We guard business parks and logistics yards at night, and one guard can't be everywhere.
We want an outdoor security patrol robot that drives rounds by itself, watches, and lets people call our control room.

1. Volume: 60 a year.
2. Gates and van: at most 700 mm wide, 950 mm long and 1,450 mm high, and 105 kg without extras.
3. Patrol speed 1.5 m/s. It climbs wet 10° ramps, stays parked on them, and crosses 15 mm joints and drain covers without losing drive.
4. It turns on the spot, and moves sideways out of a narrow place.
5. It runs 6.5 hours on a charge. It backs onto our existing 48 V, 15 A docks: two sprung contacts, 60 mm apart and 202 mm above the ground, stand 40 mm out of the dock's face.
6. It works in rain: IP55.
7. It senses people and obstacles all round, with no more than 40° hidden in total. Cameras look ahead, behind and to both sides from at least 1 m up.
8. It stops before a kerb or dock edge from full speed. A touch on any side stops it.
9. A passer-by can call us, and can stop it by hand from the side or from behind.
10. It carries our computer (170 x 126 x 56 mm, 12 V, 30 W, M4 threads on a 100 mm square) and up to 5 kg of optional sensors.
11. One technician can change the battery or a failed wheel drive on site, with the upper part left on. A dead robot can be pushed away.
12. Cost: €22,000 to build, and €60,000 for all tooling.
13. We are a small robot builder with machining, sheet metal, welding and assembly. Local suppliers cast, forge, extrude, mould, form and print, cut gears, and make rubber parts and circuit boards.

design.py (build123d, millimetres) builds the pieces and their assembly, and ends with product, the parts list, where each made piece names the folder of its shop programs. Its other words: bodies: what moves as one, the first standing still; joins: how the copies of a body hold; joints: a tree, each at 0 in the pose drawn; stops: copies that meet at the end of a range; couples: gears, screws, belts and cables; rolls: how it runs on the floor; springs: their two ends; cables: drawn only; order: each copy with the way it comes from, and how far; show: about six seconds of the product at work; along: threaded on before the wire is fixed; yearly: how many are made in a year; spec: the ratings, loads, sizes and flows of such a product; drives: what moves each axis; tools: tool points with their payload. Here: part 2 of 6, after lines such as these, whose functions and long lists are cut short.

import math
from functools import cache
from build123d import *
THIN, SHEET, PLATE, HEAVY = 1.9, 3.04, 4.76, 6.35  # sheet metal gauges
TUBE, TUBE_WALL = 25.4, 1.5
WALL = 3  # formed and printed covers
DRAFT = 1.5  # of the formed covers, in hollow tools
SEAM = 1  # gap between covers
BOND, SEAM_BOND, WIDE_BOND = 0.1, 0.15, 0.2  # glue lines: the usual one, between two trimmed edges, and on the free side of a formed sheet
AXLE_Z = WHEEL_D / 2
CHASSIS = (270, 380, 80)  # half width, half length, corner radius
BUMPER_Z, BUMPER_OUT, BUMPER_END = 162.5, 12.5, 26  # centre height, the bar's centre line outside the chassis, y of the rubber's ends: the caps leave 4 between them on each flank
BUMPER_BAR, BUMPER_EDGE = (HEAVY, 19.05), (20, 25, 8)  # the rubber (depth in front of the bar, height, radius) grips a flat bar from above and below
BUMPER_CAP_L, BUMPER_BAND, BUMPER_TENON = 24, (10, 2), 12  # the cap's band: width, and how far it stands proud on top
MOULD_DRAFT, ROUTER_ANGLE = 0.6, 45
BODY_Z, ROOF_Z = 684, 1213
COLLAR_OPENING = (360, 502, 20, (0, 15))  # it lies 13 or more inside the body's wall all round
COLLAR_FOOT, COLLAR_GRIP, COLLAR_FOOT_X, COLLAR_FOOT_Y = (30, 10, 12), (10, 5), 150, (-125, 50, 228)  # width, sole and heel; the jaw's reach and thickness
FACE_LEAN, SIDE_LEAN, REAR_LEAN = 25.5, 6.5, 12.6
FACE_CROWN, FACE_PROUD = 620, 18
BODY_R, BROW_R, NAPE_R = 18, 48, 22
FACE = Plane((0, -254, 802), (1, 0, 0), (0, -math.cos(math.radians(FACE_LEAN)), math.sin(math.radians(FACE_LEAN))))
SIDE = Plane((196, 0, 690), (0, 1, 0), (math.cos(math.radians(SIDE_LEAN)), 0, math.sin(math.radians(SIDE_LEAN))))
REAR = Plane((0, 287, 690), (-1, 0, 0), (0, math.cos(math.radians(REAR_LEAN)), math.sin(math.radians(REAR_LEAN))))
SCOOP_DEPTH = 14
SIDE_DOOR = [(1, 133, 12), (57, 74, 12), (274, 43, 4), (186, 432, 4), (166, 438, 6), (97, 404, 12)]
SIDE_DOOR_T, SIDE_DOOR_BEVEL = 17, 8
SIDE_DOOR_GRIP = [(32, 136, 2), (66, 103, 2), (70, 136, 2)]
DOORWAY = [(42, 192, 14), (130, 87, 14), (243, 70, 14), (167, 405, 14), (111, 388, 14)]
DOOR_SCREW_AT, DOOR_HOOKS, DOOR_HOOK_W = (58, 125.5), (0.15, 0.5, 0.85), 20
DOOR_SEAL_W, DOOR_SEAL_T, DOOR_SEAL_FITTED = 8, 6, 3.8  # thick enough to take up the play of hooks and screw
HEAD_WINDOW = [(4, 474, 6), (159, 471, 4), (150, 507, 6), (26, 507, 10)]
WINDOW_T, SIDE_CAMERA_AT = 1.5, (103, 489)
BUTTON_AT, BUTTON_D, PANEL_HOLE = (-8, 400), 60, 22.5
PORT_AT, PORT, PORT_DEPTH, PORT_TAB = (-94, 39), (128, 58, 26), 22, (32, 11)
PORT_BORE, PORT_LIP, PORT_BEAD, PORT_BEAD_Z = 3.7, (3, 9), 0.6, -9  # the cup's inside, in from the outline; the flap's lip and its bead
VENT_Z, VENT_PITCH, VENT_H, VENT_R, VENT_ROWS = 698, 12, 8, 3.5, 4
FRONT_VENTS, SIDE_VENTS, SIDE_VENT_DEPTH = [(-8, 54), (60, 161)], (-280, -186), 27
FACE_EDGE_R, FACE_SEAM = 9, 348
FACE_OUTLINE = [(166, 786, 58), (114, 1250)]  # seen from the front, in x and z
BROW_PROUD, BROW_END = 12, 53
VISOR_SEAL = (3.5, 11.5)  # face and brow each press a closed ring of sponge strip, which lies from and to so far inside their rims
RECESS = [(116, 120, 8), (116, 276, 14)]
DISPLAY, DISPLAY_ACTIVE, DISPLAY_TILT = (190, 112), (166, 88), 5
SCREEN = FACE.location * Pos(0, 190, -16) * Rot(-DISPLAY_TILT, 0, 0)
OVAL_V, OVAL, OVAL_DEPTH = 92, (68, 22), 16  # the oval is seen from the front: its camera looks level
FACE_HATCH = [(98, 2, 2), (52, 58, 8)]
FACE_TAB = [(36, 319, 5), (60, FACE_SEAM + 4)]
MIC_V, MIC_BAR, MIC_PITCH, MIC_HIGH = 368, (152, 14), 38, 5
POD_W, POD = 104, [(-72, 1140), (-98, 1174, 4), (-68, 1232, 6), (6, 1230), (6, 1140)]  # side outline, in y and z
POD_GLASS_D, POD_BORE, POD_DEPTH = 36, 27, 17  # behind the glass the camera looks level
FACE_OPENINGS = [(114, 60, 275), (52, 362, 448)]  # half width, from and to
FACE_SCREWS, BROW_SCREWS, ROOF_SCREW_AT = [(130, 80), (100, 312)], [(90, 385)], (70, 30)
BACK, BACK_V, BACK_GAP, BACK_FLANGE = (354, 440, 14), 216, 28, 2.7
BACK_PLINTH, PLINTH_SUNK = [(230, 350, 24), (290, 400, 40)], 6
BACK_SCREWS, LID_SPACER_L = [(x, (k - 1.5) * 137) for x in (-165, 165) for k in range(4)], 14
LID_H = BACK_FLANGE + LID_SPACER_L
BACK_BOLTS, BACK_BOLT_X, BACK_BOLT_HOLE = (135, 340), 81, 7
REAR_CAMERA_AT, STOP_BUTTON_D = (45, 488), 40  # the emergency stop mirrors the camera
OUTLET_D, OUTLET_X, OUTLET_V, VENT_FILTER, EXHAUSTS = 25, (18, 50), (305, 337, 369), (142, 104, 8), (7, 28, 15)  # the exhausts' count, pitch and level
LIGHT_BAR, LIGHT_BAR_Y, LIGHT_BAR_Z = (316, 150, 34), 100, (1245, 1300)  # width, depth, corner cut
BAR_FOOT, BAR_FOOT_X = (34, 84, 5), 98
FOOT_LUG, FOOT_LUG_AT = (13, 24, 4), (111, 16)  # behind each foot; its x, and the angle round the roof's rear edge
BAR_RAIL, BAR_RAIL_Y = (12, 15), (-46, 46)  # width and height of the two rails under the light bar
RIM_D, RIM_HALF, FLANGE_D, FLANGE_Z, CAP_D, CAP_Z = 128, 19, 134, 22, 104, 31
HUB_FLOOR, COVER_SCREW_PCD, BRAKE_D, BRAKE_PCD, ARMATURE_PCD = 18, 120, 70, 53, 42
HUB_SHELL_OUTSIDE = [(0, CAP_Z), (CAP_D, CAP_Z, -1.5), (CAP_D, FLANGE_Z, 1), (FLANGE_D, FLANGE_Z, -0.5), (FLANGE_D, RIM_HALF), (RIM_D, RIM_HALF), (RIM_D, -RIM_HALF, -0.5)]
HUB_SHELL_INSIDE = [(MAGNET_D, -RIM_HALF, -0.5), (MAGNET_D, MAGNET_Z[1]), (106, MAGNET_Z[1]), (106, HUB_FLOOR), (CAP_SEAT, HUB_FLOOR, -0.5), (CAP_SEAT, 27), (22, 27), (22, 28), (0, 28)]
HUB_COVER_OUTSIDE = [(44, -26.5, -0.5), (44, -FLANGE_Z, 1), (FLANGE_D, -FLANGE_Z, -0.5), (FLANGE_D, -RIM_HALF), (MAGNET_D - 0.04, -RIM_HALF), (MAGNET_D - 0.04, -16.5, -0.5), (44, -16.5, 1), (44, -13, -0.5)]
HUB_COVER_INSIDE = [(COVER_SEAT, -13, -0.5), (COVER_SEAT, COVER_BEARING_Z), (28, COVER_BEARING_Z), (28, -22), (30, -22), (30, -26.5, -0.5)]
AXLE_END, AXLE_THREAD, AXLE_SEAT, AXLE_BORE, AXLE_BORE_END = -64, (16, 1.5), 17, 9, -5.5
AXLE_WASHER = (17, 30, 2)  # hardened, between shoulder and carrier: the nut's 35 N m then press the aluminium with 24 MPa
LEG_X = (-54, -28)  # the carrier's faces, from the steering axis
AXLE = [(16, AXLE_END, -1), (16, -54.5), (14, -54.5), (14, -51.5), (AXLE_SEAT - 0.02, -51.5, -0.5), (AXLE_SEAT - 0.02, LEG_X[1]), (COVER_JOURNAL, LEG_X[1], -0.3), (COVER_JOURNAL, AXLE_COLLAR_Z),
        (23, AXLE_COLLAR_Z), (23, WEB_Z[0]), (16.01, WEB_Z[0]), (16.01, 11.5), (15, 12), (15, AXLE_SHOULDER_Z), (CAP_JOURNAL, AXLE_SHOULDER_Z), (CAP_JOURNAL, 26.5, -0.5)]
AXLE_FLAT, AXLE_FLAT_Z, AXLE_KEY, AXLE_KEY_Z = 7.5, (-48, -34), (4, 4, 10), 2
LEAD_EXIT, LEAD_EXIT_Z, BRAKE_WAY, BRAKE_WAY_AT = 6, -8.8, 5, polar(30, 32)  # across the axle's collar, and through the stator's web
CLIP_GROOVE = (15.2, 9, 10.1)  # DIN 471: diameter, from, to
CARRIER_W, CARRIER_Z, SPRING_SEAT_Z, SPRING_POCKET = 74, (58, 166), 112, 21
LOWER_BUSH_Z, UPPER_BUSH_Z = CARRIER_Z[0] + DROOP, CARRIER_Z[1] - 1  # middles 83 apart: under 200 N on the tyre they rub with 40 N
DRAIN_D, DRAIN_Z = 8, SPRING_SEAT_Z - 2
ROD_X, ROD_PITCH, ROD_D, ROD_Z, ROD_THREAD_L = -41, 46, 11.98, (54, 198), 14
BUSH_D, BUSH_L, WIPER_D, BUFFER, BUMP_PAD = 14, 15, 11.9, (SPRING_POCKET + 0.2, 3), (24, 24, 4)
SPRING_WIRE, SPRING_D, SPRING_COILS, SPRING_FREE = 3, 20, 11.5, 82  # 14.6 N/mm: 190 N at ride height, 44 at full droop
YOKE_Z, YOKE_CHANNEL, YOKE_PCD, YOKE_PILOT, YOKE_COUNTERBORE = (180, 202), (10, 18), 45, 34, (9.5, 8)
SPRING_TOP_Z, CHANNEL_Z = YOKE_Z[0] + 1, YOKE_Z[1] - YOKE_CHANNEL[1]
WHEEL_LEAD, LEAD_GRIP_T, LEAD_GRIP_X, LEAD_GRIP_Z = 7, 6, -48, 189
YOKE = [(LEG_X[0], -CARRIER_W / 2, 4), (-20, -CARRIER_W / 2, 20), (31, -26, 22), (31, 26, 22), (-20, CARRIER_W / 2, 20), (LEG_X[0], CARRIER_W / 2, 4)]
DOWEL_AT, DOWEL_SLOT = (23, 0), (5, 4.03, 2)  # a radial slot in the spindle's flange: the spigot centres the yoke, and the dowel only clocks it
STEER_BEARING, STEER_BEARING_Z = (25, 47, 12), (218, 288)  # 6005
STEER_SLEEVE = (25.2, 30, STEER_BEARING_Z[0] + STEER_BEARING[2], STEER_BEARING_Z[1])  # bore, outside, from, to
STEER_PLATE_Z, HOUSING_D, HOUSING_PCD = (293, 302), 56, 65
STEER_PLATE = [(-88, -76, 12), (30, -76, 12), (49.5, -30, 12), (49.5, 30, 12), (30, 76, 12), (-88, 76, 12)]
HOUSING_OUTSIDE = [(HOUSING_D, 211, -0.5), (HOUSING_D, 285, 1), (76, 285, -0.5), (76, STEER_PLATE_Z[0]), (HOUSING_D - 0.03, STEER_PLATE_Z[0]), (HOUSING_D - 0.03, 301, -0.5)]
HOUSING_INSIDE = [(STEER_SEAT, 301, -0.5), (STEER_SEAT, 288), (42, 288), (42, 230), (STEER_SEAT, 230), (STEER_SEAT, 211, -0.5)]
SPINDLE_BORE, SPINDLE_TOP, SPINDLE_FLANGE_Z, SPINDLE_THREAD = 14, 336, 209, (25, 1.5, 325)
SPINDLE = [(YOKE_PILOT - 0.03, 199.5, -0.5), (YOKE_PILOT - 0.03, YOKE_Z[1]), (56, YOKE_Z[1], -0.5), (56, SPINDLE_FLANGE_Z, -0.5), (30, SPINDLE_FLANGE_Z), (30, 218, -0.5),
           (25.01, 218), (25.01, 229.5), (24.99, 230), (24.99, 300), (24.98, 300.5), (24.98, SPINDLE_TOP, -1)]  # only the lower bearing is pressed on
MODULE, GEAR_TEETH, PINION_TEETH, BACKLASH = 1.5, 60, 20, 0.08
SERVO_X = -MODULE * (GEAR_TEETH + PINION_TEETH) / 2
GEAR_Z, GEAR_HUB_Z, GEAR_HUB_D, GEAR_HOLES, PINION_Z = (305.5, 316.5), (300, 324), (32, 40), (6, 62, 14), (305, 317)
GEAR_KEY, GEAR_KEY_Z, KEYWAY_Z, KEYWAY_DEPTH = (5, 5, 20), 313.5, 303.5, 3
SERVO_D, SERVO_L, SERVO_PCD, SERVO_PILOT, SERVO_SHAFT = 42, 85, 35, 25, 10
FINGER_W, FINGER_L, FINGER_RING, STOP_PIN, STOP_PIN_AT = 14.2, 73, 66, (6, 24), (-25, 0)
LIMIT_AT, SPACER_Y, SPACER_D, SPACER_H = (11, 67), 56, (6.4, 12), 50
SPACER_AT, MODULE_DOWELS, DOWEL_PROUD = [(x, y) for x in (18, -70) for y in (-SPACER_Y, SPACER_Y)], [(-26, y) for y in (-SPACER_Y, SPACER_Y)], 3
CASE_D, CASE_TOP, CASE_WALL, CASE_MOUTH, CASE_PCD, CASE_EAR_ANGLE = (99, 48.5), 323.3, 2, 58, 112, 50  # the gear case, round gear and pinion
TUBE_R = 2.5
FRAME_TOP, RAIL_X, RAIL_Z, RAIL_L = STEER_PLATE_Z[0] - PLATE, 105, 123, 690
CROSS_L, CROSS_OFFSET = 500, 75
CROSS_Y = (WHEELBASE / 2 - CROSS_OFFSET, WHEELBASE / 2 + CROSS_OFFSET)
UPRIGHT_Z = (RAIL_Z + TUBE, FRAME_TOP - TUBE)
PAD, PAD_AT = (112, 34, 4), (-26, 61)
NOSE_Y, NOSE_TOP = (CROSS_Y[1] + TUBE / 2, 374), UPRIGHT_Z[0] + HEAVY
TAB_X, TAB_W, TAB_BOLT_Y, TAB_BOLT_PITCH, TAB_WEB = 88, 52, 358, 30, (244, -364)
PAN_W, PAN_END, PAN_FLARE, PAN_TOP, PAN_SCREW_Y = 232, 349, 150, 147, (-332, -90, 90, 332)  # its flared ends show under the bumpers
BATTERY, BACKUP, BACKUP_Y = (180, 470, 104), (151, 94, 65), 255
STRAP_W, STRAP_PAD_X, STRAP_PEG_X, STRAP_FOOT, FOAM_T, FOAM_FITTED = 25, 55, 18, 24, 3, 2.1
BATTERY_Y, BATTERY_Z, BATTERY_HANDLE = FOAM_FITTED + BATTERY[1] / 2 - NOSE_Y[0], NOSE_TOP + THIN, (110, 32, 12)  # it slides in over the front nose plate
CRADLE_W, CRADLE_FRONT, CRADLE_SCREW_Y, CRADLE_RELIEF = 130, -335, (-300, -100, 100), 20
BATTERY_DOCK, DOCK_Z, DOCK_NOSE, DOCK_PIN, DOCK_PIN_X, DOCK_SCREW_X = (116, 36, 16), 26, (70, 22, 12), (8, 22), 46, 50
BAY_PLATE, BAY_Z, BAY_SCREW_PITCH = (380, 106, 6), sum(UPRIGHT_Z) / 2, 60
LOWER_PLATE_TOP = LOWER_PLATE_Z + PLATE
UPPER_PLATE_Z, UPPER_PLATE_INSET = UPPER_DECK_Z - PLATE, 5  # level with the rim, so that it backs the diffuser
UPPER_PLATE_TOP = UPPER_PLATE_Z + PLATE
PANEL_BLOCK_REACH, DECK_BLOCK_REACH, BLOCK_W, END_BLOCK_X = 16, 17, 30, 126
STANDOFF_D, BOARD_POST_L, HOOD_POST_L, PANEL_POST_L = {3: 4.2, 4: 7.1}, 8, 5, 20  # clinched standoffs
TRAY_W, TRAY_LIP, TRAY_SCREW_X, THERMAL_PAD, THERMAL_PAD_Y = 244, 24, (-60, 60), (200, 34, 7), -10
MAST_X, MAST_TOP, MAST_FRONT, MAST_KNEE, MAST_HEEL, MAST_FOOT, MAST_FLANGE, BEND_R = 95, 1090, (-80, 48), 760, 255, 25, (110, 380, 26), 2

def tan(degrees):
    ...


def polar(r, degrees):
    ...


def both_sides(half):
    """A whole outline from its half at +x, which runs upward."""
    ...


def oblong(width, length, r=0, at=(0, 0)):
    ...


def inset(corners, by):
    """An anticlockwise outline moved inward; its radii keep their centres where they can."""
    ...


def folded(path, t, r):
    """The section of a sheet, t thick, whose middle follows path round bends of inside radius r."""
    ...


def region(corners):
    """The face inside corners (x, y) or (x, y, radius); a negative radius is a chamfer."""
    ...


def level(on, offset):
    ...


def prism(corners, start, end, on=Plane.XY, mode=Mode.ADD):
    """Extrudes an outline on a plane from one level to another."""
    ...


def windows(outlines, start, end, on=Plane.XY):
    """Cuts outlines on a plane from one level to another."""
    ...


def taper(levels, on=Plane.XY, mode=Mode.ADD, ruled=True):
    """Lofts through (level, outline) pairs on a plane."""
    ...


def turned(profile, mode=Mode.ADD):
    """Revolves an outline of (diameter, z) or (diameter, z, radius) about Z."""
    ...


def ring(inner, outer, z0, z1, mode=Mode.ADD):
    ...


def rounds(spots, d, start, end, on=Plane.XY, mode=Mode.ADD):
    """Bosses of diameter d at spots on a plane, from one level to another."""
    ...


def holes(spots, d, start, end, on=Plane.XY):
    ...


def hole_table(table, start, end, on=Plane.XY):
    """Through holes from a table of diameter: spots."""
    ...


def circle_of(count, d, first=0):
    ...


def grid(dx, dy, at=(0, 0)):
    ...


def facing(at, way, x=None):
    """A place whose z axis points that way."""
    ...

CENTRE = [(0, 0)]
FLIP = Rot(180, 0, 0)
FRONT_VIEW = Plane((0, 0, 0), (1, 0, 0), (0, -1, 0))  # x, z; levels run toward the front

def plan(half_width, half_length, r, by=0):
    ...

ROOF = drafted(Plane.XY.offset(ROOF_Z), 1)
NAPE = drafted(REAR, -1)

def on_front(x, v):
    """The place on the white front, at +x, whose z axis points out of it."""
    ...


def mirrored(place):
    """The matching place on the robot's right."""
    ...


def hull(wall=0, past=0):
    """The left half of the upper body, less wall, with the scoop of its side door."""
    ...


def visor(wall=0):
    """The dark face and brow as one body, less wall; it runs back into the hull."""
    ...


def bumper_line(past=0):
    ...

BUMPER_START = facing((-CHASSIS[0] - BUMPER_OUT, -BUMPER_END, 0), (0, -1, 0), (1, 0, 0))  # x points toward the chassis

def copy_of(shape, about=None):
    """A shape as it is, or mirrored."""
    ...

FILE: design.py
@cache
def make_collar_foot():
    """Its jaws are bonded over the collar's inner edge. Screwed down until its sole lies on the upper plate, it sets the seal's squeeze."""
    (width, sole, heel), (reach, jaw) = COLLAR_FOOT, COLLAR_GRIP
    edge, over = COLLAR_OPENING[0] / 2 - COLLAR_FOOT_X, BODY_Z - UPPER_PLATE_TOP
    with BuildPart() as foot:
        prism([(-heel, 0), (edge + reach, 0), (edge + reach, over + jaw), (edge - reach, over + jaw, 2), (heel - 2, sole, 2), (-heel, sole, 2)], -width / 2, width / 2, FRONT_VIEW)
        prism(oblong(2 * reach, 2 * width, at=(edge + reach - BOND, 0)), over - WALL - BOND, over + BOND, mode=Mode.SUBTRACT)
        holes(CENTRE, BACK_BOLT_HOLE, 0, sole)
    return foot.part


VENT_LEVELS = [VENT_Z + k * VENT_PITCH for k in range(VENT_ROWS)]
DOOR_FLOOR = SIDE.location * Pos(0, 0, -SCOOP_DEPTH)
ROOF_SCREW = ROOF.location * Pos(*ROOF_SCREW_AT)
FRONT_SCREWS = [on_front(*at) for at in FACE_SCREWS + BROW_SCREWS] + [ROOF_SCREW]
BAR_STUD = ROOF.location * Pos(BAR_FOOT_X, LIGHT_BAR_Y, 0)
FOOT_PLACE = Pos(BAR_STUD.position)
NAPE_EDGE = ROOF.offset(-NAPE_R).intersect(NAPE.offset(-NAPE_R))
LUG_BOLT = facing(NAPE_EDGE.intersect(Plane.YZ.offset(FOOT_LUG_AT[0])), ROOF.z_dir, NAPE_EDGE.direction * math.copysign(1, NAPE_EDGE.direction.X)) * Rot(-FOOT_LUG_AT[1], 0, 0) * Pos(0, 0, NAPE_R)
BAR_STUDS, BAR_STUD_L = [(side * BAR_STUD.position.X, 0) for side in (1, -1)], 50
RAIL_ENDS = [facing((side * (BAR_STUD.position.X - BAR_FOOT[0] / 2), y, -BAR_RAIL[1] / 2), (side, 0, 0)) for side in (1, -1) for y in BAR_RAIL_Y]
NAPE_HOLE, OUTLETS = NAPE.location * Pos(-REAR_CAMERA_AT[0], REAR_CAMERA_AT[1]), [NAPE.location * Pos(-x, v) for x in OUTLET_X for v in OUTLET_V]


ROUTER_VIEW = Plane(FACE.location * Rot(0, ROUTER_ANGLE, 0))  # a half leans in its cradle, so the front vents run through the wall aslant


def routed(outline):
    """An outline on the white front, in x and up the slope, as the router sees it: its corners, and their levels."""
    points = [ROUTER_VIEW.to_local_coords(on_front(x, v).position) for x, v, _ in outline]
    return [(point.X, point.Y, corner[2]) for point, corner in zip(points, outline)], [point.Z for point in points]


def front_vents():
    up_slope = lambda x, z: (z - on_front(x, 0).position.Z) / math.cos(math.radians(FACE_LEAN))
    slots = [oblong(x1 - x0, VENT_H, VENT_R, ((x0 + x1) / 2, z)) for z in VENT_LEVELS for x0, x1 in FRONT_VENTS]
    return [routed([(x, up_slope(x, z), r) for x, z, r in slot]) for slot in slots]


def side_vents():
    """On the side plane; their ends follow the lean of the front."""
    y0, y1 = SIDE_VENTS
    return [oblong(y1 - y0, VENT_H, VENT_R, ((y0 + y1) / 2 + (z - VENT_Z) * tan(FACE_LEAN) * 0.8, z - SIDE.origin.Z + 1)) for z in VENT_LEVELS]


def face_openings():
    return [routed([(-20, v0, 10), (half, v0, 10), (half, v1, 10), (-20, v1, 10)]) for half, v0, v1 in FACE_OPENINGS]


def body_holes():
    """(place, diameter) of the drilled holes of a half, as they lie on the left one."""
    found = [(SIDE.location * Pos(*SIDE_CAMERA_AT), PANEL_HOLE), (FOOT_PLACE, 12.5), (LUG_BOLT, 4.5)]
    found += [(DOOR_FLOOR * Pos(*DOOR_SCREW_AT), RIVET_NUT_D)] + [(place, 4) for place in FRONT_SCREWS]
    found += [(place, BACK_BOLT_HOLE) for place in back_bolt_places()] + [(place, OUTLET_D) for place in OUTLETS]
    found += [(NAPE_HOLE, PANEL_HOLE), (SIDE.location * Pos(*BUTTON_AT), PANEL_HOLE)]
    return found


def back_bolt_places():
    return [NAPE.location * Pos(-BACK_BOLT_X, v) for v in BACK_BOLTS]


def body_shell(left):
    """The seam between the halves is filled before painting."""
    outer, inner = hull(), hull(WALL, 2)
    with BuildPart() as half:
        add(outer)
        add(inner, mode=Mode.SUBTRACT)
        for glue_line in (Plane.YZ.offset(SEAM_BOND / 2), Plane.XY.offset(BODY_Z + BOND)):
            split(bisect_by=glue_line)
        for outline, levels in front_vents() + face_openings():
            windows([outline], min(levels) - 12, max(levels) + 12, ROUTER_VIEW)
        windows(side_vents() + [oblong(*PORT, PORT_AT)] * left, -SIDE_VENT_DEPTH, 2, SIDE)
        windows([DOORWAY], -WALL - 2, 2, DOOR_FLOOR)
        add([Solid.make_cylinder(d / 2, WALL + 4, level(place, -WALL - 2)) for place, d in body_holes()], mode=Mode.SUBTRACT)
    return half.part


@cache
def make_left_body_half():
    return copy_of(body_shell(True))


@cache
def make_right_body_half():
    return copy_of(body_shell(False), Plane.YZ)


@cache
def whole_hull(proud=BOND):
    half = hull(-proud)
    with BuildPart() as body:
        add(half)
        mirror(about=Plane.YZ)
    return body.part


def visor_bosses(places, proud):
    """Bosses under the visor, for screws from inside the body."""
    for left in places:
        for place in (left, mirrored(left)):
            rounds(CENTRE, 10, BOND, proud + left.position.X * tan(DRAFT) - 1.5, place)
            holes(CENTRE, 2.8, 0, 11, place)


def visor_seam(upper):
    """Its normal points into the face, or into the brow."""
    way = 1 if upper else -1
    return Plane(FACE.location * Pos(0, FACE_SEAM + way * SEAM / 2, 0) * Rot(-way * 90, 0, 0))


def beyond_seam(shape, upper, by=0):
    with BuildPart(mode=Mode.PRIVATE) as kept:
        add(shape)
        split(bisect_by=visor_seam(upper).offset(by))
    return kept.part


@cache
def visor_ring(upper, start, end, low, high):
    """A closed band on the white body, between two widths inside the rim of face or brow, and between two heights."""
    over, under, fields = whole_hull(high), whole_hull(low), []
    for by in (start, end):
        with BuildPart() as field:
            prism(inset(both_sides(FACE_OUTLINE), by), by - BROW_END, 400, FRONT_VIEW)
            split(bisect_by=visor_seam(upper).offset(by))
        fields.append(field.part)
    with BuildPart() as band:
        add(fields[0])
        add(over, mode=Mode.INTERSECT)
        add([fields[1], under], mode=Mode.SUBTRACT)
    return band.part


def visor_land(upper):
    """The flange that presses the seal; the rim beside it sets the squeeze."""
    return visor_ring(upper, WALL - 1, VISOR_SEAL[1], FOAM_FITTED, FOAM_FITTED + WALL)


def visor_seal(upper):
    return visor_ring(upper, *VISOR_SEAL, 0, FOAM_T)


def crown_layer(top, bottom):
    """What lies between two depths under the face's crown."""
    with BuildPart(mode=Mode.PRIVATE) as layer:
        rounds([(0, FACE_CROWN)], 2 * (FACE_CROWN - top), -40, 420, FACE.location * Rot(-90, 0, 0))
        holes([(0, FACE_CROWN)], 2 * (FACE_CROWN - bottom), -40, 420, FACE.location * Rot(-90, 0, 0))
        prism(oblong(400, 900), -100, 10, FACE, Mode.INTERSECT)
    return layer.part


def engraving(outline, depth, line=None, under=None):
    """A shallow field in the crown, or only its border; under gives a thicker slab."""
    layer = crown_layer(-1, depth) if under is None else crown_layer(depth, under)
    with BuildPart(mode=Mode.PRIVATE) as field:
        add(layer)
        prism(outline, -60, 10, FACE, Mode.INTERSECT)
        if line:
            prism(inset(outline, line), -60, 10, FACE, Mode.SUBTRACT)
    return field.part


MODULE_DEPTH, PILOT = 12, (2.3, 8.2)  # of the microphones behind the brow; the holes for the modules' screws
OVAL_PLACE = FACE.location * Pos(0, OVAL_V) * Rot(FACE_LEAN, 0, 0) * Pos(0, 0, -OVAL_DEPTH)
OVAL_SCREWS = [(-44, 0), (44, 0)]
DISPLAY_SCREWS = grid(DISPLAY[0] + 16, DISPLAY[1] - 30)


@cache
def make_face():
    """Closed all round, as the brow is: rain in the seam between them runs off sideways over the white body."""
    outer, inner, white, land = beyond_seam(visor(), False), beyond_seam(visor(WALL), False, WALL), whole_hull(), visor_land(False)
    recess, glass = both_sides(RECESS), oblong(DISPLAY[0] + 4, DISPLAY[1] + 6, 4)
    hatch = both_sides(FACE_HATCH)
    pad, pocket, tab = engraving(inset(hatch, -3), 2, under=6), engraving(inset(hatch, -SEAM), WALL), engraving(both_sides(FACE_TAB), 1.2)
    with BuildPart() as well:  # the wall round the display's recess
        loft([FACE.location * Pos(0, 0, 1) * region(inset(recess, -WALL)), SCREEN * Pos(0, 0, -WALL) * region(inset(glass, -WALL))])
        rounds(DISPLAY_SCREWS, 9, -WALL - 6, 4, SCREEN)
        prism(oblong(104, OVAL[1] + 8, 8), 0, 2 * OVAL_DEPTH, OVAL_PLACE)
        add(visor(1), mode=Mode.INTERSECT)
    with BuildPart() as face:
        add(outer)
        add([inner, white], mode=Mode.SUBTRACT)
        add([well.part, pad, land])
        loft([FACE.location * Pos(0, 0, 1.5) * region(recess), SCREEN * region(glass)], mode=Mode.SUBTRACT)
        prism(oblong(DISPLAY[0] + 0.6, DISPLAY[1] + 0.6, 2), -12, 1, SCREEN, Mode.SUBTRACT)
        holes(DISPLAY_SCREWS, PILOT[0], -10, -0.3, SCREEN)
        prism(oblong(*OVAL, OVAL[1] / 2 - 0.5), -1, 2 * OVAL_DEPTH, OVAL_PLACE, Mode.SUBTRACT)
        holes(OVAL_SCREWS, PILOT[0], 0, PILOT[1], OVAL_PLACE)
        add([pocket, tab], mode=Mode.SUBTRACT)
        visor_bosses([on_front(*at) for at in FACE_SCREWS], FACE_PROUD)
    return copy_of(face.part.moved(FACE.location.inverse()))


@cache
def make_face_hatch():
    slab = engraving(both_sides(FACE_HATCH), 0, under=WALL - BOND)
    return copy_of(slab.moved(FACE.location.inverse()))


def pod_front():
    """The middle of the pod's sloping front."""
    (y0, z0, _), (y1, z1, _) = POD[1:3]
    return facing((0, (y0 + y1) / 2, (z0 + z1) / 2), (0, z0 - z1, y1 - y0), (1, 0, 0))


def pod_ceiling(y):
    """A place under the pod's roof, less a glue line."""
    (y0, z0, _), (y1, z1) = POD[2:4]
    return facing((0, y, z0 + (z1 - z0) * (y - y0) / (y1 - y0)), (0, z0 - z1, y1 - y0), (1, 0, 0)) * Pos(0, 0, -WALL - BOND)


def pod_body(wall):
    with BuildPart(mode=Mode.PRIVATE) as pod:
        prism(inset(POD[::-1], wall), wall - POD_W / 2, POD_W / 2 - wall, Plane.YZ)
        fillet(pod.edges().filter_by(lambda edge: abs(edge.center().X) > 10 and edge.center().Y < 0 and edge.center().Z > POD[0][1] + wall + 1), 3.5 - wall * 0.9)
    return pod.part


BROW_PLACE = Pos(0, 0, ROOF_Z) * Rot(40, 0, 0)
MIC_PLACE = FACE.location * Pos(0, MIC_V, -MODULE_DEPTH)
MIC_SCREWS = [(-38, 0), (38, 0)]
MIC_HOLES = [((k - 1.5) * MIC_PITCH, 0) for k in range(4)]
POD_PLACE, POD_SCREWS = facing(pod_front().position, (0, -1, 0), (1, 0, 0)) * Pos(0, 0, -POD_DEPTH), [(-20, 0), (20, 0)]


@cache
def make_brow():
    outer, inner, white, land = beyond_seam(visor(), True), beyond_seam(visor(WALL), True, WALL), whole_hull(), visor_land(True)
    pod, room = pod_body(0), pod_body(WALL)
    bar = engraving(oblong(*MIC_BAR, 6, (0, MIC_V)), 1)
    with BuildPart() as seat:  # holds the pod's camera level
        prism(oblong(50, POD_BORE + 5, 6), 0, 2 * POD_DEPTH, POD_PLACE)
        split(bisect_by=level(pod_front(), -1), keep=Keep.BOTTOM)
    with BuildPart() as brow:
        add([outer, pod])
        add([inner, room, white], mode=Mode.SUBTRACT)
        add([seat.part, land])
        rounds(MIC_SCREWS, 8, 0, MODULE_DEPTH - 2.5, MIC_PLACE)
        holes(MIC_SCREWS, PILOT[0], 0, PILOT[1], MIC_PLACE)
        for x, v in MIC_HOLES:  # a tube seals each microphone to its hole
            rounds([(x, v)], 8, MIC_HIGH, MODULE_DEPTH - 2 - x * x / (2 * FACE_CROWN), MIC_PLACE)
        add(bar, mode=Mode.SUBTRACT)
        holes(MIC_HOLES, 3, 0, MODULE_DEPTH + 3, MIC_PLACE)
        holes(CENTRE, POD_BORE, 0, 2 * POD_DEPTH, POD_PLACE)
        holes(POD_SCREWS, PILOT[0], 0, PILOT[1], POD_PLACE)
        visor_bosses([on_front(*at) for at in BROW_SCREWS], FACE_PROUD)
        visor_bosses([ROOF_SCREW], BROW_PROUD)
    return copy_of(brow.part.moved(BROW_PLACE.inverse()))


@cache
def make_pod_window():
    with BuildPart() as window:
        prism([(-45, -27, 14), (45, -27, 14), (45, 26, 4), (-45, 26, 4)], 0, WINDOW_T)
        holes(CENTRE, POD_GLASS_D + 2 * WIDE_BOND, 0, WINDOW_T)
    return window.part


@cache
def make_pod_glass():
    with BuildPart() as glass:
        rounds(CENTRE, POD_GLASS_D, 0, WINDOW_T)
    return glass.part


@cache
def make_head_window():
    with BuildPart() as window:
        prism(HEAD_WINDOW, 0, WINDOW_T)
        holes([SIDE_CAMERA_AT], PANEL_HOLE, 0, WINDOW_T)
    return window.part


def door_hooks():
    """Planes across the doorway's rear edge: x points over the wall, and y out of the body."""
    start, end = (Vector(*corner[:2]) for corner in DOORWAY[2:4])
    along = (end - start).normalized()
    return [Plane(start + (end - start) * share, (along.Y, -along.X, 0), -along) for share in DOOR_HOOKS]


@cache
def make_left_side_door():
    shoulder, skin, top = SIDE_DOOR_T - SIDE_DOOR_BEVEL, WALL, SIDE_DOOR_T - 1
    catch = -WALL - BOND  # a hook's ramp passes under the wall's edge at 45 degrees, and draws the door onto its seal
    hook = [(-9, top), (-9, catch - 1), (-1, catch - 9), (6, catch - 9), (6, catch - 6), (-4, catch + 4), (-4, top)]
    with BuildPart() as rib:
        prism(inset(DOORWAY, 1 - DOOR_SEAL_W), DOOR_SEAL_FITTED, top)
        windows([inset(DOORWAY, -3)], 0, top)
    with BuildPart() as door:
        taper([(0, inset(SIDE_DOOR, 1)), (shoulder, SIDE_DOOR), (SIDE_DOOR_T, inset(SIDE_DOOR, SIDE_DOOR_BEVEL))])
        taper([(0, inset(SIDE_DOOR, skin + 1)), (shoulder - 1, inset(SIDE_DOOR, skin)), (SIDE_DOOR_T - skin, inset(SIDE_DOOR, SIDE_DOOR_BEVEL + 1))], mode=Mode.SUBTRACT)
        add(rib.part)
        for across in door_hooks():
            prism(hook, -DOOR_HOOK_W / 2, DOOR_HOOK_W / 2, across)
        prism(inset(SIDE_DOOR_GRIP, -2), 0, top)
        prism(SIDE_DOOR_GRIP, 5, SIDE_DOOR_T, mode=Mode.SUBTRACT)
        holes([DOOR_SCREW_AT], 5.5, 0, 5)
    return door.part


@cache
def make_door_seal():
    with BuildPart() as seal:
        prism(inset(DOORWAY, -1 - DOOR_SEAL_W), 0, DOOR_SEAL_T)
        windows([inset(DOORWAY, -1)], 0, DOOR_SEAL_T)
    return seal.part


@cache
def make_right_side_door():
    return copy_of(make_left_side_door(), Plane.YZ)


@cache
def make_port_flap():
    """A soft plug in the service port: the bead round its lip snaps in and seals, and a finger tab stands at its lower edge."""
    (thick, length), port, tab_y = PORT_LIP, oblong(*PORT), 3.5 - PORT[1] / 2
    end, slope = -WALL - length, tan(2)
    with BuildPart() as flap:
        taper([(-WALL, inset(port, 0.8)), (0, inset(port, 0.9))])
        taper([(end, inset(port, PORT_BORE + 0.8)), *port_bead(PORT_BEAD), (-WALL, inset(port, PORT_BORE))])
        taper([(end, inset(port, PORT_BORE + thick - length * slope)), (-WALL, inset(port, PORT_BORE + thick))], mode=Mode.SUBTRACT)
        taper([(0, oblong(PORT_TAB[0], 3.4, 1.5, (0, tab_y))), (PORT_TAB[1], oblong(PORT_TAB[0] / 2, 2.6, 1.1, (0, tab_y)))])
    return flap.part


def port_bead(high):
    """The levels of the flap's bead, or of its groove."""
    return [(PORT_BEAD_Z + z, inset(oblong(*PORT), PORT_BORE - out)) for z, out in ((-1.2, 0), (0, high), (1.2, 0))]


@cache
def make_port_cup():
    """Bonded behind the flap, it carries the service socket"""
    port = oblong(*PORT)
    with BuildPart() as cup:
        prism(inset(port, -5), -WALL - 3, -WALL - BOND)
        prism(inset(port, 1.2), -PORT_DEPTH - WALL, -WALL - BOND)
        prism(inset(port, PORT_BORE), -PORT_DEPTH, 0, mode=Mode.SUBTRACT)
        taper(port_bead(PORT_BEAD / 2), mode=Mode.SUBTRACT)
        holes(CENTRE, PANEL_HOLE, -PORT_DEPTH - WALL, 0)
    return cup.part


BACK_PLACE = REAR.location * Pos(0, BACK_V, 0)


@cache
def plinth_body(wall=0, past=0):
    """The hump by which the back panel stands off the body; its floor follows the two halves."""
    floor, rim = (oblong(*size) for size in BACK_PLINTH)
    with BuildPart() as body:
        taper([(-PLINTH_SUNK, inset(floor, wall * 1.3)), (BACK_GAP, inset(rim, wall * 1.3))] + [(BACK_GAP + past, inset(rim, wall * 1.3 - past * 1.05))] * bool(past))
        prism([(-200, wall - 200 * tan(DRAFT)), (0, wall), (200, wall - 200 * tan(DRAFT)), (200, -30), (-200, -30)], -300, 300, Plane.XZ, Mode.SUBTRACT)
    return body.part


def back_bolts():
    """The bolts' places on the outside of the body, left then right."""
    return [side(place) for side in (lambda p: p, mirrored) for place in back_bolt_places()]


def back_tray_holes():
    """(place on the tray's outside, diameter): bolts and outlets in its floor, exhausts in its lower slope, screws in its flange."""
    (count, pitch, z), run, rise = EXHAUSTS, (BACK_PLINTH[1][1] - BACK_PLINTH[0][1]) / 2, BACK_GAP + PLINTH_SUNK
    floor = [(place, BACK_BOLT_HOLE) for place in back_bolts()] + [(place, OUTLET_D) for place in (*OUTLETS, *map(mirrored, OUTLETS))]
    v = -BACK_PLINTH[0][1] / 2 - run * (z + PLINTH_SUNK) / rise
    found = [(BACK_PLACE.inverse() * place * FLIP, d) for place, d in floor]
    found += [(facing(((k - (count - 1) / 2) * pitch, v, z), (0, -rise, -run)), OUTLET_D) for k in range(count)]
    return found + [(Pos(*at, BACK_GAP) * FLIP, 4.5) for at in BACK_SCREWS]


@cache
def make_back_tray():
    outer, inner = plinth_body(), plinth_body(WALL, WALL + 1)
    with BuildPart() as tray:
        add(outer)
        prism(oblong(*BACK), BACK_GAP, BACK_GAP + BACK_FLANGE)
        add(inner, mode=Mode.SUBTRACT)
        add([Solid.make_cylinder(d / 2, WALL + 2, level(place, -WALL - 1)) for place, d in back_tray_holes()], mode=Mode.SUBTRACT)
    return tray.part


@cache
def lid_body(wall=0, past=0):
    with BuildPart() as body:
        taper([(-past, inset(oblong(*BACK), wall - past * tan(2 * DRAFT))), (LID_H - wall, inset(oblong(*BACK), wall + (LID_H - wall) * tan(2 * DRAFT)))])
        fillet(body.faces().sort_by(Axis.Z)[-1].edges(), 7 - wall)
    return body.part


@cache
def make_back_lid():
    with BuildPart() as lid:
        add(lid_body())
        add(lid_body(WALL, 1), mode=Mode.SUBTRACT)
        holes(BACK_SCREWS, 4.5, 0, LID_H)
    return lid.part


@cache
def make_bar_foot():
    """Stands on the roof's slope under one end of the light bar, and is screwed to the ends of its rails."""
    width, length, r = BAR_FOOT
    top, bolt, roof = LIGHT_BAR_Z[0] - BAR_STUD.position.Z, FOOT_PLACE.inverse() * LUG_BOLT, FOOT_PLACE.inverse() * hull(-BOND)
    with BuildPart() as lug:
        prism(oblong(*FOOT_LUG[:2], FOOT_LUG[0] / 2 - 1, (0, (FOOT_LUG[0] - FOOT_LUG[1]) / 2)), -8, FOOT_LUG[2], bolt)
        add(roof, mode=Mode.SUBTRACT)
        holes(CENTRE, 4.5, -2, FOOT_LUG[2], bolt)
    with BuildPart() as foot:
        taper([(-3, inset(oblong(width, length, r), -2)), (top - BAR_RAIL[1], oblong(width, length, r))])
        prism(oblong(2 * BAR_RAIL_Y[1] + BAR_RAIL[0] + 2, BAR_RAIL[1], 2, (0, top - BAR_RAIL[1] / 2)), -width / 2, width / 2, Plane.YZ)
        split(bisect_by=Plane(Rot(0, DRAFT, 0)))
        add(lug.part)
        windows([oblong(width - 6, 28, 3, (0, y)) for y in (-24, 24)], -3, 28)
        holes(CENTRE, 12.5, -3, top)
        holes([(y, top - BAR_RAIL[1] / 2) for y in BAR_RAIL_Y], 4.5, -width, width, Plane.YZ)
    return foot.part


@cache
def make_mirrored_bar_foot():
    return copy_of(make_bar_foot(), Plane.YZ)


def bar_outline(by=0):
    width, depth, cut = LIGHT_BAR
    return inset(both_sides([(width / 2 - cut, -depth / 2, 24), (width / 2, cut - depth / 2, 24), (width / 2, depth / 2 - cut, 24), (width / 2 - cut, depth / 2, 24)]), by)


@cache
def make_light_bar_base():
    """With the band between the lenses, two rails, and two M12 studs, one of which takes its lead."""
    high = LIGHT_BAR_Z[1] - LIGHT_BAR_Z[0]
    with BuildPart() as base:
        taper([(5, bar_outline(-0.5)), (high, bar_outline(7))])
        prism(oblong(14, 200), 0, high, mode=Mode.INTERSECT)
        prism(bar_outline(1), 0, 5)
        rounds(BAR_STUDS, 12, -BAR_STUD_L, 0)
        for y in BAR_RAIL_Y:
            prism(oblong(2 * RAIL_ENDS[0].position.X, BAR_RAIL[0], at=(0, y)), -BAR_RAIL[1], 0)
        for end in RAIL_ENDS:
            holes(CENTRE, 4, -10, 0, end)
    return base.part


@cache
def make_light_bar_lens():
    high = LIGHT_BAR_Z[1] - LIGHT_BAR_Z[0]
    with BuildPart() as lens:
        taper([(5, bar_outline()), (high - 0.5, bar_outline(7.5))])
        fillet(lens.faces().sort_by(Axis.Z)[-1].edges(), 7)
        split(bisect_by=Plane.YZ.offset(7))
    return lens.part


# ================================================================ hub wheel
COVER_SCREWS, ARMATURE_SCREWS, BRAKE_SCREWS = circle_of(6, COVER_SCREW_PCD), circle_of(3, ARMATURE_PCD), circle_of(3, BRAKE_PCD, 60)
COVER_TAP_DEPTH, ARMATURE_TAP_DEPTH, UNDER_TAP = 8, 6.5, 2  # the drill goes UNDER_TAP deeper than the thread


def tapped(spots, d, pitch, depth, on):
    """Blind threads that run into a face from the plane on, with their core holes."""
    holes(spots, d, -depth, 0, on)
    holes(spots, d - pitch, -depth - UNDER_TAP, 0, on)


def keyway(width, outer, inner, start, end, mode=Mode.SUBTRACT):
    """A round-ended slot along z on the +x side of a shaft."""
    prism(oblong(width, end - start, width / 2 - 0.01, (0, (start + end) / 2)), inner, outer, Plane.YZ, mode)


@cache
def make_hub_shell():
    with BuildPart() as shell:
        turned(HUB_SHELL_OUTSIDE + HUB_SHELL_INSIDE)
        tapped(COVER_SCREWS, 3, 0.5, COVER_TAP_DEPTH, Pos(0, 0, -RIM_HALF) * FLIP)
        tapped(ARMATURE_SCREWS, 3, 0.5, ARMATURE_TAP_DEPTH, Pos(0, 0, HUB_FLOOR) * FLIP)
    return shell.part


@cache
def make_hub_cover():
    with BuildPart() as cover:
        turned(HUB_COVER_OUTSIDE + HUB_COVER_INSIDE)
        holes(COVER_SCREWS, 3.4, -FLANGE_Z, -RIM_HALF)
    return cover.part


@cache
def make_axle():
    """Hollow for the motor's wires, which are sleeved and potted in it behind the wheel's plug; a key and a circlip hold the stator, and a flat takes the set screw."""
    with BuildPart() as axle:
        turned([(0, AXLE_END), *AXLE, (0, AXLE[-1][1])])
        ring(CLIP_GROOVE[0], 20, *CLIP_GROOVE[1:], Mode.SUBTRACT)
        holes(CENTRE, AXLE_BORE, AXLE_END, AXLE_BORE_END)
        holes([(0, LEAD_EXIT_Z)], LEAD_EXIT, -20, 20, Plane.YZ)
        prism(oblong(10, 30, at=(AXLE_FLAT + 5, 0)), *AXLE_FLAT_Z, mode=Mode.SUBTRACT)
        keyway(AXLE_KEY[0], 10, 5.5, AXLE_KEY_Z - AXLE_KEY[2] / 2, AXLE_KEY_Z + AXLE_KEY[2] / 2)
    return axle.part


# ================================================================ suspension
RODS = [(ROD_X, side * ROD_PITCH / 2) for side in (-1, 1)]
SPRING_AT = (ROD_X, 0)
YOKE_SCREWS = circle_of(4, YOKE_PCD, 45)
LEAD_SLOT = oblong(SPINDLE_BORE + 6, SPINDLE_BORE, SPINDLE_BORE / 2 - 0.01, (-3, 0))


@cache
def make_carrier():
    """The leg: it holds the axle, and slides on two rods, with a bush at each end of each bore. The spring's pocket drains to both sides."""
    z0, z1 = CARRIER_Z
    with BuildPart() as carrier:
        prism(oblong(CARRIER_W, z1 - z0, 2, (0, (z0 + z1) / 2)), *LEG_X, Plane.YZ)
        hole_table({AXLE_SEAT: [(0, AXLE_Z)], DRAIN_D: [(0, DRAIN_Z)]}, *LEG_X, Plane.YZ)
        holes([(0, AXLE_Z)], AXLE_WASHER[1] + 0.5, LEG_X[1] - AXLE_WASHER[2], LEG_X[1], Plane.YZ)
        holes(RODS, BUSH_D, z0, z1)
        holes(RODS, SPRING_POCKET, UPPER_BUSH_Z, z1)
        holes(RODS, SPRING_POCKET, z0, LOWER_BUSH_Z)
        holes([SPRING_AT], SPRING_POCKET, SPRING_SEAT_Z, z1)
        holes([SPRING_AT], 6, z0, AXLE_Z)
    return carrier.part


@cache
def make_guide_rod():
    length = ROD_Z[1] - ROD_Z[0]
    with BuildPart() as rod:
        turned([(0, 0), (ROD_D, 0, -0.5), (ROD_D, length, -0.5), (0, length)])
        for end in (Pos(0, 0, length), FLIP):
            tapped(CENTRE, 6, 1, ROD_THREAD_L, end)
    return rod.part


@cache
def make_spring():
    with BuildPart() as spring:
        ring(SPRING_D - 2 * SPRING_WIRE, SPRING_D, 0, SPRING_TOP_Z - SPRING_SEAT_Z)
    return spring.part


@cache
def make_buffer():
    """Stops the leg's droop, and wipes the rod under the lower bush."""
    with BuildPart() as buffer:
        ring(WIPER_D, BUFFER[0], 0, BUFFER[1])
    return buffer.part


@cache
def make_bump_pad():
    """Stops the leg's rise, and wipes the rod over the upper bush."""
    with BuildPart() as pad:
        prism(oblong(*BUMP_PAD[:2], 2), 0, BUMP_PAD[2])
        holes(CENTRE, WIPER_D, 0, BUMP_PAD[2])
    return pad.part


@cache
def make_yoke():
    """Carries the rods under the spindle; the motor's lead lies in a channel on top, out of the bump stop's reach."""
    z0, z1 = YOKE_Z
    with BuildPart() as yoke:
        prism(YOKE, z0, z1)
        prism(oblong(70, YOKE_CHANNEL[0], at=(-38, 0)), CHANNEL_Z, z1, mode=Mode.SUBTRACT)
        holes([SPRING_AT], SPRING_POCKET, z0, SPRING_TOP_Z)
        prism(LEAD_SLOT, z0, z1, mode=Mode.SUBTRACT)
        holes(CENTRE, YOKE_PILOT, z1 - 3, z1)
        holes(RODS, 12, z0, ROD_Z[1])
        hole_table({6.6: RODS, 5.5: YOKE_SCREWS, 4: [DOWEL_AT]}, z0, z1)
        holes(YOKE_SCREWS, YOKE_COUNTERBORE[0], z0, z0 + YOKE_COUNTERBORE[1])
    return yoke.part


@cache
def make_lead_grip():
    """A slit rubber block, bonded into the yoke's channel: it grips the wheel's lead, and keeps it off the channel's edges."""
    (width, depth), z = YOKE_CHANNEL, LEAD_GRIP_Z - CHANNEL_Z
    with BuildPart() as grip:
        prism(oblong(width, depth - 2, 1, (0, depth / 2 - 1)), 0, LEAD_GRIP_T)
        holes([(0, z)], WHEEL_LEAD - 0.4, 0, LEAD_GRIP_T)
        windows([oblong(2, depth, at=(0, z + depth / 2))], 0, LEAD_GRIP_T)
    return grip.part

# ================================================================ steering
HOUSING_SCREWS, SERVO_SCREWS = circle_of(4, HOUSING_PCD, 45), circle_of(4, SERVO_PCD, 45)
LIMITS = [(LIMIT_AT[0], side * LIMIT_AT[1]) for side in (-1, 1)]
CASE_SCREWS = circle_of(2, CASE_PCD, CASE_EAR_ANGLE)
KEYWAY_FLOOR = STEER_BEARING[0] / 2 - KEYWAY_DEPTH
GEAR_KEYWAY_TO, PINION_KEYWAY = 14.8, (3, 6.4)  # DIN 6885


@cache
def make_spindle():
    with BuildPart() as spindle:
        turned([(SPINDLE_BORE, SPINDLE[0][1], -0.5), *SPINDLE, (SPINDLE_BORE, SPINDLE_TOP, -0.5)])
        holes(YOKE_SCREWS, 5, YOKE_Z[1], SPINDLE_FLANGE_Z)
        windows([oblong(*DOWEL_SLOT, DOWEL_AT)], YOKE_Z[1], SPINDLE_FLANGE_Z)
        keyway(GEAR_KEY[0], 14, KEYWAY_FLOOR, KEYWAY_Z, SPINDLE_TOP + 5)
    return spindle.part


@cache
def make_bearing_sleeve():
    """Between the inner rings, so that the locknut clamps a solid stack and not the balls. Of the housing's metal, and faced to match its shoulders within +0.05."""
    inner, outer, z0, z1 = STEER_SLEEVE
    with BuildPart() as sleeve:
        turned([(inner, z0, -0.3), (outer, z0, -0.3), (outer, z1, -0.3), (inner, z1, -0.3)])
    return sleeve.part


@cache
def make_bearing_housing():
    with BuildPart() as housing:
        turned(HOUSING_OUTSIDE + HOUSING_INSIDE)
        holes(HOUSING_SCREWS, 5, HOUSING_OUTSIDE[2][1], STEER_PLATE_Z[0])
    return housing.part


@cache
def make_steering_plate():
    z0, z1 = STEER_PLATE_Z
    with BuildPart() as plate:
        prism(STEER_PLATE, z0, z1)
        hole_table({HOUSING_D: CENTRE, SERVO_PILOT: [(SERVO_X, 0)], 6.6: SPACER_AT, 4: MODULE_DOWELS + CASE_SCREWS, 8: LIMITS, 4.5: [(SERVO_X + x, y) for x, y in SERVO_SCREWS]}, z0, z1)
        with Locations(*[(x, y, z1) for x, y in HOUSING_SCREWS]):
            CounterSinkHole(2.75, 5.6, counter_sink_angle=90)
    return plate.part


def teeth(count, start, end):
    """A spur wheel with involute teeth of 20 degrees, one of them on +x."""
    pitch = MODULE * count / 2
    base, root, tip = pitch * math.cos(math.radians(20)), pitch - 1.25 * MODULE, pitch + MODULE
    involute = lambda r: math.tan(math.acos(base / r)) - math.acos(base / r)
    half = lambda r: math.degrees((math.pi * MODULE / 2 - BACKLASH) / (2 * pitch) + involute(pitch) - involute(max(r, base)))
    foot = max(base, root + 0.6)
    radii = [foot, (foot + tip) / 2, tip]
    edges = []
    for k in range(count):
        mid, step = k * 360 / count, 360 / count
        heel = half(foot) + math.degrees(0.25 / root)
        up, down = [polar(r, mid - half(r)) for r in radii], [polar(r, mid + half(r)) for r in radii[::-1]]
        edges += [Edge.make_line(polar(root, mid - heel), up[0]), Edge.make_three_point_arc(*up), Edge.make_line(up[-1], down[0]), Edge.make_three_point_arc(*down),
                  Edge.make_line(down[-1], polar(root, mid + heel)), Edge.make_line(polar(root, mid + heel), polar(root, mid + step - heel))]
    extrude(Pos(0, 0, start) * Face(Wire(edges)), amount=end - start, dir=(0, 0, 1))


@cache
def make_steering_gear():
    (z0, z1), (lower, upper) = GEAR_HUB_Z, GEAR_HUB_D
    with BuildPart() as gear:
        teeth(GEAR_TEETH, *GEAR_Z)
        turned([(0, z0), (lower, z0), (lower, GEAR_Z[0], 1), (60, GEAR_Z[0]), (60, GEAR_Z[1]), (upper, GEAR_Z[1], 1), (upper, z1), (0, z1)])
        turned(bore(STEER_BEARING[0], *GEAR_HUB_Z), Mode.SUBTRACT)
        prism(oblong(GEAR_KEYWAY_TO, GEAR_KEY[0], at=(GEAR_KEYWAY_TO / 2, 0)), *GEAR_HUB_Z, mode=Mode.SUBTRACT)
        hole_table({GEAR_HOLES[2]: circle_of(*GEAR_HOLES[:2], 30), STOP_PIN[0]: [STOP_PIN_AT]}, *GEAR_Z)
    return gear.part


@cache
def make_pinion():
    width, to = PINION_KEYWAY
    with BuildPart() as pinion:
        teeth(PINION_TEETH, *PINION_Z)
        turned(bore(SERVO_SHAFT, *PINION_Z), Mode.SUBTRACT)
        prism(oblong(to, width, at=(to / 2, 0)), *PINION_Z, mode=Mode.SUBTRACT)
    return pinion.part


def bore(d, z0, z1, lead_in=0.5):
    """The outline of a bore with a chamfer at each mouth."""
    return [(0, z0), (d + 2 * lead_in, z0), (d, z0 + lead_in), (d, z1 - lead_in), (d + 2 * lead_in, z1), (0, z1)]


@cache
def make_stop_finger():
    """Lies under the locknut, and is driven by a pin in the gear: it trips the limit switches, and then meets a spacer. Its disc roofs the gear case's mouth."""
    with BuildPart() as finger:
        rounds(CENTRE, FINGER_RING, 0, SHEET)
        prism(oblong(FINGER_L, FINGER_W, 3, (-FINGER_L / 2, 0)), 0, SHEET)
        hole_table({STEER_BEARING[0] + 0.4: CENTRE, STOP_PIN[0] + 0.4: [STOP_PIN_AT]}, 0, SHEET)
    return finger.part


@cache
def make_gear_case():
    """Keeps the grease on gear and pinion, and grit off them and off the upper bearing."""
    z0, wheels = STEER_PLATE_Z[1], dict(zip(CASE_D, (CENTRE, [(SERVO_X, 0)])))
    with BuildPart() as case:
        for d, at in wheels.items():
            rounds(at, d, z0, CASE_TOP)
        prism(oblong(CASE_PCD + 11, 14, 5), z0, z0 + CASE_WALL, Rot(0, 0, CASE_EAR_ANGLE))
        hole_table({d - 2 * CASE_WALL: at for d, at in wheels.items()}, z0, CASE_TOP - CASE_WALL)
        hole_table({CASE_MOUTH: CENTRE, 4.5: CASE_SCREWS}, z0, CASE_TOP)
    return case.part


# ================================================================ frame
def tube(length, width=TUBE, high=TUBE):
    """Box section along z, about its middle."""
    prism(oblong(width, high, TUBE_R), -length / 2, length / 2)
    prism(oblong(width - 2 * TUBE_WALL, high - 2 * TUBE_WALL, TUBE_R - TUBE_WALL), -length / 2, length / 2, mode=Mode.SUBTRACT)


def wall_holes(levels, d):
    """Through the +x wall of a frame tube."""
    holes([(0, z) for z in levels], d, 0, TUBE, Plane.YZ)


LONG_TIE_L, SHORT_TIE_L = 2 * CROSS_Y[0] - TUBE, 2 * CROSS_OFFSET - TUBE
UPRIGHT_L, POST_L = UPRIGHT_Z[1] - UPRIGHT_Z[0], UPPER_PLATE_Z - LOWER_PLATE_TOP - 2 * HEAVY
UPRIGHT_HOLES, RIVET_NUT_D, VENT_HOLE = (-BAY_SCREW_PITCH / 2, BAY_SCREW_PITCH / 2), 7, 4


@cache
def make_lower_rail():
    with BuildPart() as rail:
        tube(RAIL_L)
        wall_holes(PAN_SCREW_Y, RIVET_NUT_D)
    return rail.part


@cache
def make_upright():
    with BuildPart() as upright:
        tube(UPRIGHT_L)
        wall_holes(UPRIGHT_HOLES, RIVET_NUT_D)
    return upright.part


@cache
def make_cross_tube():
    with BuildPart() as cross:
        tube(CROSS_L)
        wall_holes(TRAY_SCREW_X, RIVET_NUT_D)
    return cross.part


@cache
def make_long_tie():
    with BuildPart() as tie:
        tube(LONG_TIE_L)
        wall_holes([0], VENT_HOLE)
    return tie.part


@cache
def make_short_tie():
    with BuildPart() as tie:
        tube(SHORT_TIE_L)
        wall_holes([0], VENT_HOLE)
    return tie.part


# Tables of holes: diameter: spots. TAPS are threaded at that diameter.
PANEL_SCREW_Y = CHASSIS[1] - WALL - PANEL_BLOCK_REACH
TAB_BOLTS = [(side * TAB_X + dx, -TAB_BOLT_Y) for side in (-1, 1) for dx in (-TAB_BOLT_PITCH / 2, TAB_BOLT_PITCH / 2)]
TAB_TAPS = {6: TAB_BOLTS[2:]}
on_pad = lambda spots: [(x - PAD_AT[0], y - PAD_AT[1]) for x, y in spots if y > 0]
PAD_SEATS = {4.1: on_pad(MODULE_DOWELS)}


@cache
def make_module_pad():
    """All eight are clamped to one flat jig for welding; the dowels' holes are drilled afterward, and set the wheels' track."""
    with BuildPart() as pad:
        prism(oblong(*PAD), 0, PLATE)
        hole_table({6.6: on_pad(SPACER_AT), **PAD_SEATS}, 0, PLATE)
    return pad.part


@cache
def make_nose_plate():
    with BuildPart() as plate:
        prism(oblong(2 * RAIL_X + TUBE, NOSE_Y[1] - NOSE_Y[0], 2, (0, -sum(NOSE_Y) / 2)), 0, HEAVY)
        hole_table({6.6: TAB_BOLTS, 5: [(0, -PANEL_SCREW_Y)]}, 0, HEAVY)
    return plate.part


@cache
def make_bumper_bar():
    line = bumper_line(BUMPER_TENON)
    with BuildPart() as bar:
        with BuildSketch(Plane(BUMPER_START).offset(-BUMPER_TENON)):
            Rectangle(*BUMPER_BAR)
        sweep(path=line)
    return bar.part


@cache
def make_bumper_tab():
    """Bolted to the nose plate, it runs on behind the bar as a web into the corner."""
    x0, x1, y0 = TAB_X - TAB_W / 2, TAB_X + TAB_W / 2, 12 - TAB_BOLT_Y
    tip, web, beyond = *TAB_WEB, -CHASSIS[1] - 2 * BUMPER_OUT
    with BuildPart() as tab:
        prism([(x0, beyond), (tip, beyond), (tip, web, 2), (x1 + 20, web, 20), (x1, y0, 4), (x0, y0, 2)], 0, HEAVY)
        prism(plan(*CHASSIS, BUMPER_BAR[0] / 2 - BUMPER_OUT), 0, HEAVY, mode=Mode.INTERSECT)
        hole_table(TAB_TAPS, 0, HEAVY)
    return tab.part


PAN_SCREWS = [(side * RAIL_X, y) for side in (1, -1) for y in PAN_SCREW_Y]
CLINCH_HOLE = {4: 5.4, 5: 6.4, 6: 8.7}


STRAP_REACH = BACKUP[1] / 2 + 0.5 + THIN + STRAP_FOOT  # from the backup battery's middle to its strap's ends
STRAP_SCREWS = [(0, BACKUP_Y + side * (STRAP_REACH - 10)) for side in (-1, 1)]
BACKUP_STOPS = [(side * (BACKUP[0] / 2 + 0.5 + STANDOFF_D[4] / 2), BACKUP_Y) for side in (-1, 1)]
CRADLE_SCREWS = [(side * (CRADLE_W / 2 + STRAP_FOOT - 10), y) for side in (-1, 1) for y in CRADLE_SCREW_Y]
STRAP_ENDS, STRAP_PEGS, DOCK_SCREWS = [(0, -RAIL_X), (0, RAIL_X)], [(0, -STRAP_PEG_X), (0, STRAP_PEG_X)], [(-DOCK_SCREW_X, 0), (DOCK_SCREW_X, 0)]
DOCK_PLACE = facing((0, BATTERY_Y + BATTERY[1] / 2 + BATTERY_DOCK[2], BATTERY_Z + DOCK_Z), (0, -1, 0), (1, 0, 0))  # on the cradle's rear wall


@cache
def make_belly_pan():
    """Carries the main battery's cradle, and the backup battery between stops. It stays on when either is changed."""
    high, end, floor = PAN_TOP - RAIL_Z, PAN_END - THIN / 2, -THIN / 2
    with BuildPart() as pan:
        prism(folded([(-end, high), (-end, floor), (end, floor), (end, high)], THIN, BEND_R), -PAN_FLARE, PAN_FLARE, Plane.YZ)
        prism(both_sides([(PAN_W / 2, -5), (PAN_W / 2, BEND_R + 1), (PAN_FLARE - 2, high - 3, 2), (PAN_FLARE - 2, high, 1)]), -400, 400, FRONT_VIEW, Mode.INTERSECT)
        hole_table({5.5: PAN_SCREWS, CLINCH_HOLE[5]: STRAP_SCREWS + CRADLE_SCREWS, STANDOFF_D[4]: BACKUP_STOPS}, -THIN, 0)
    return pan.part
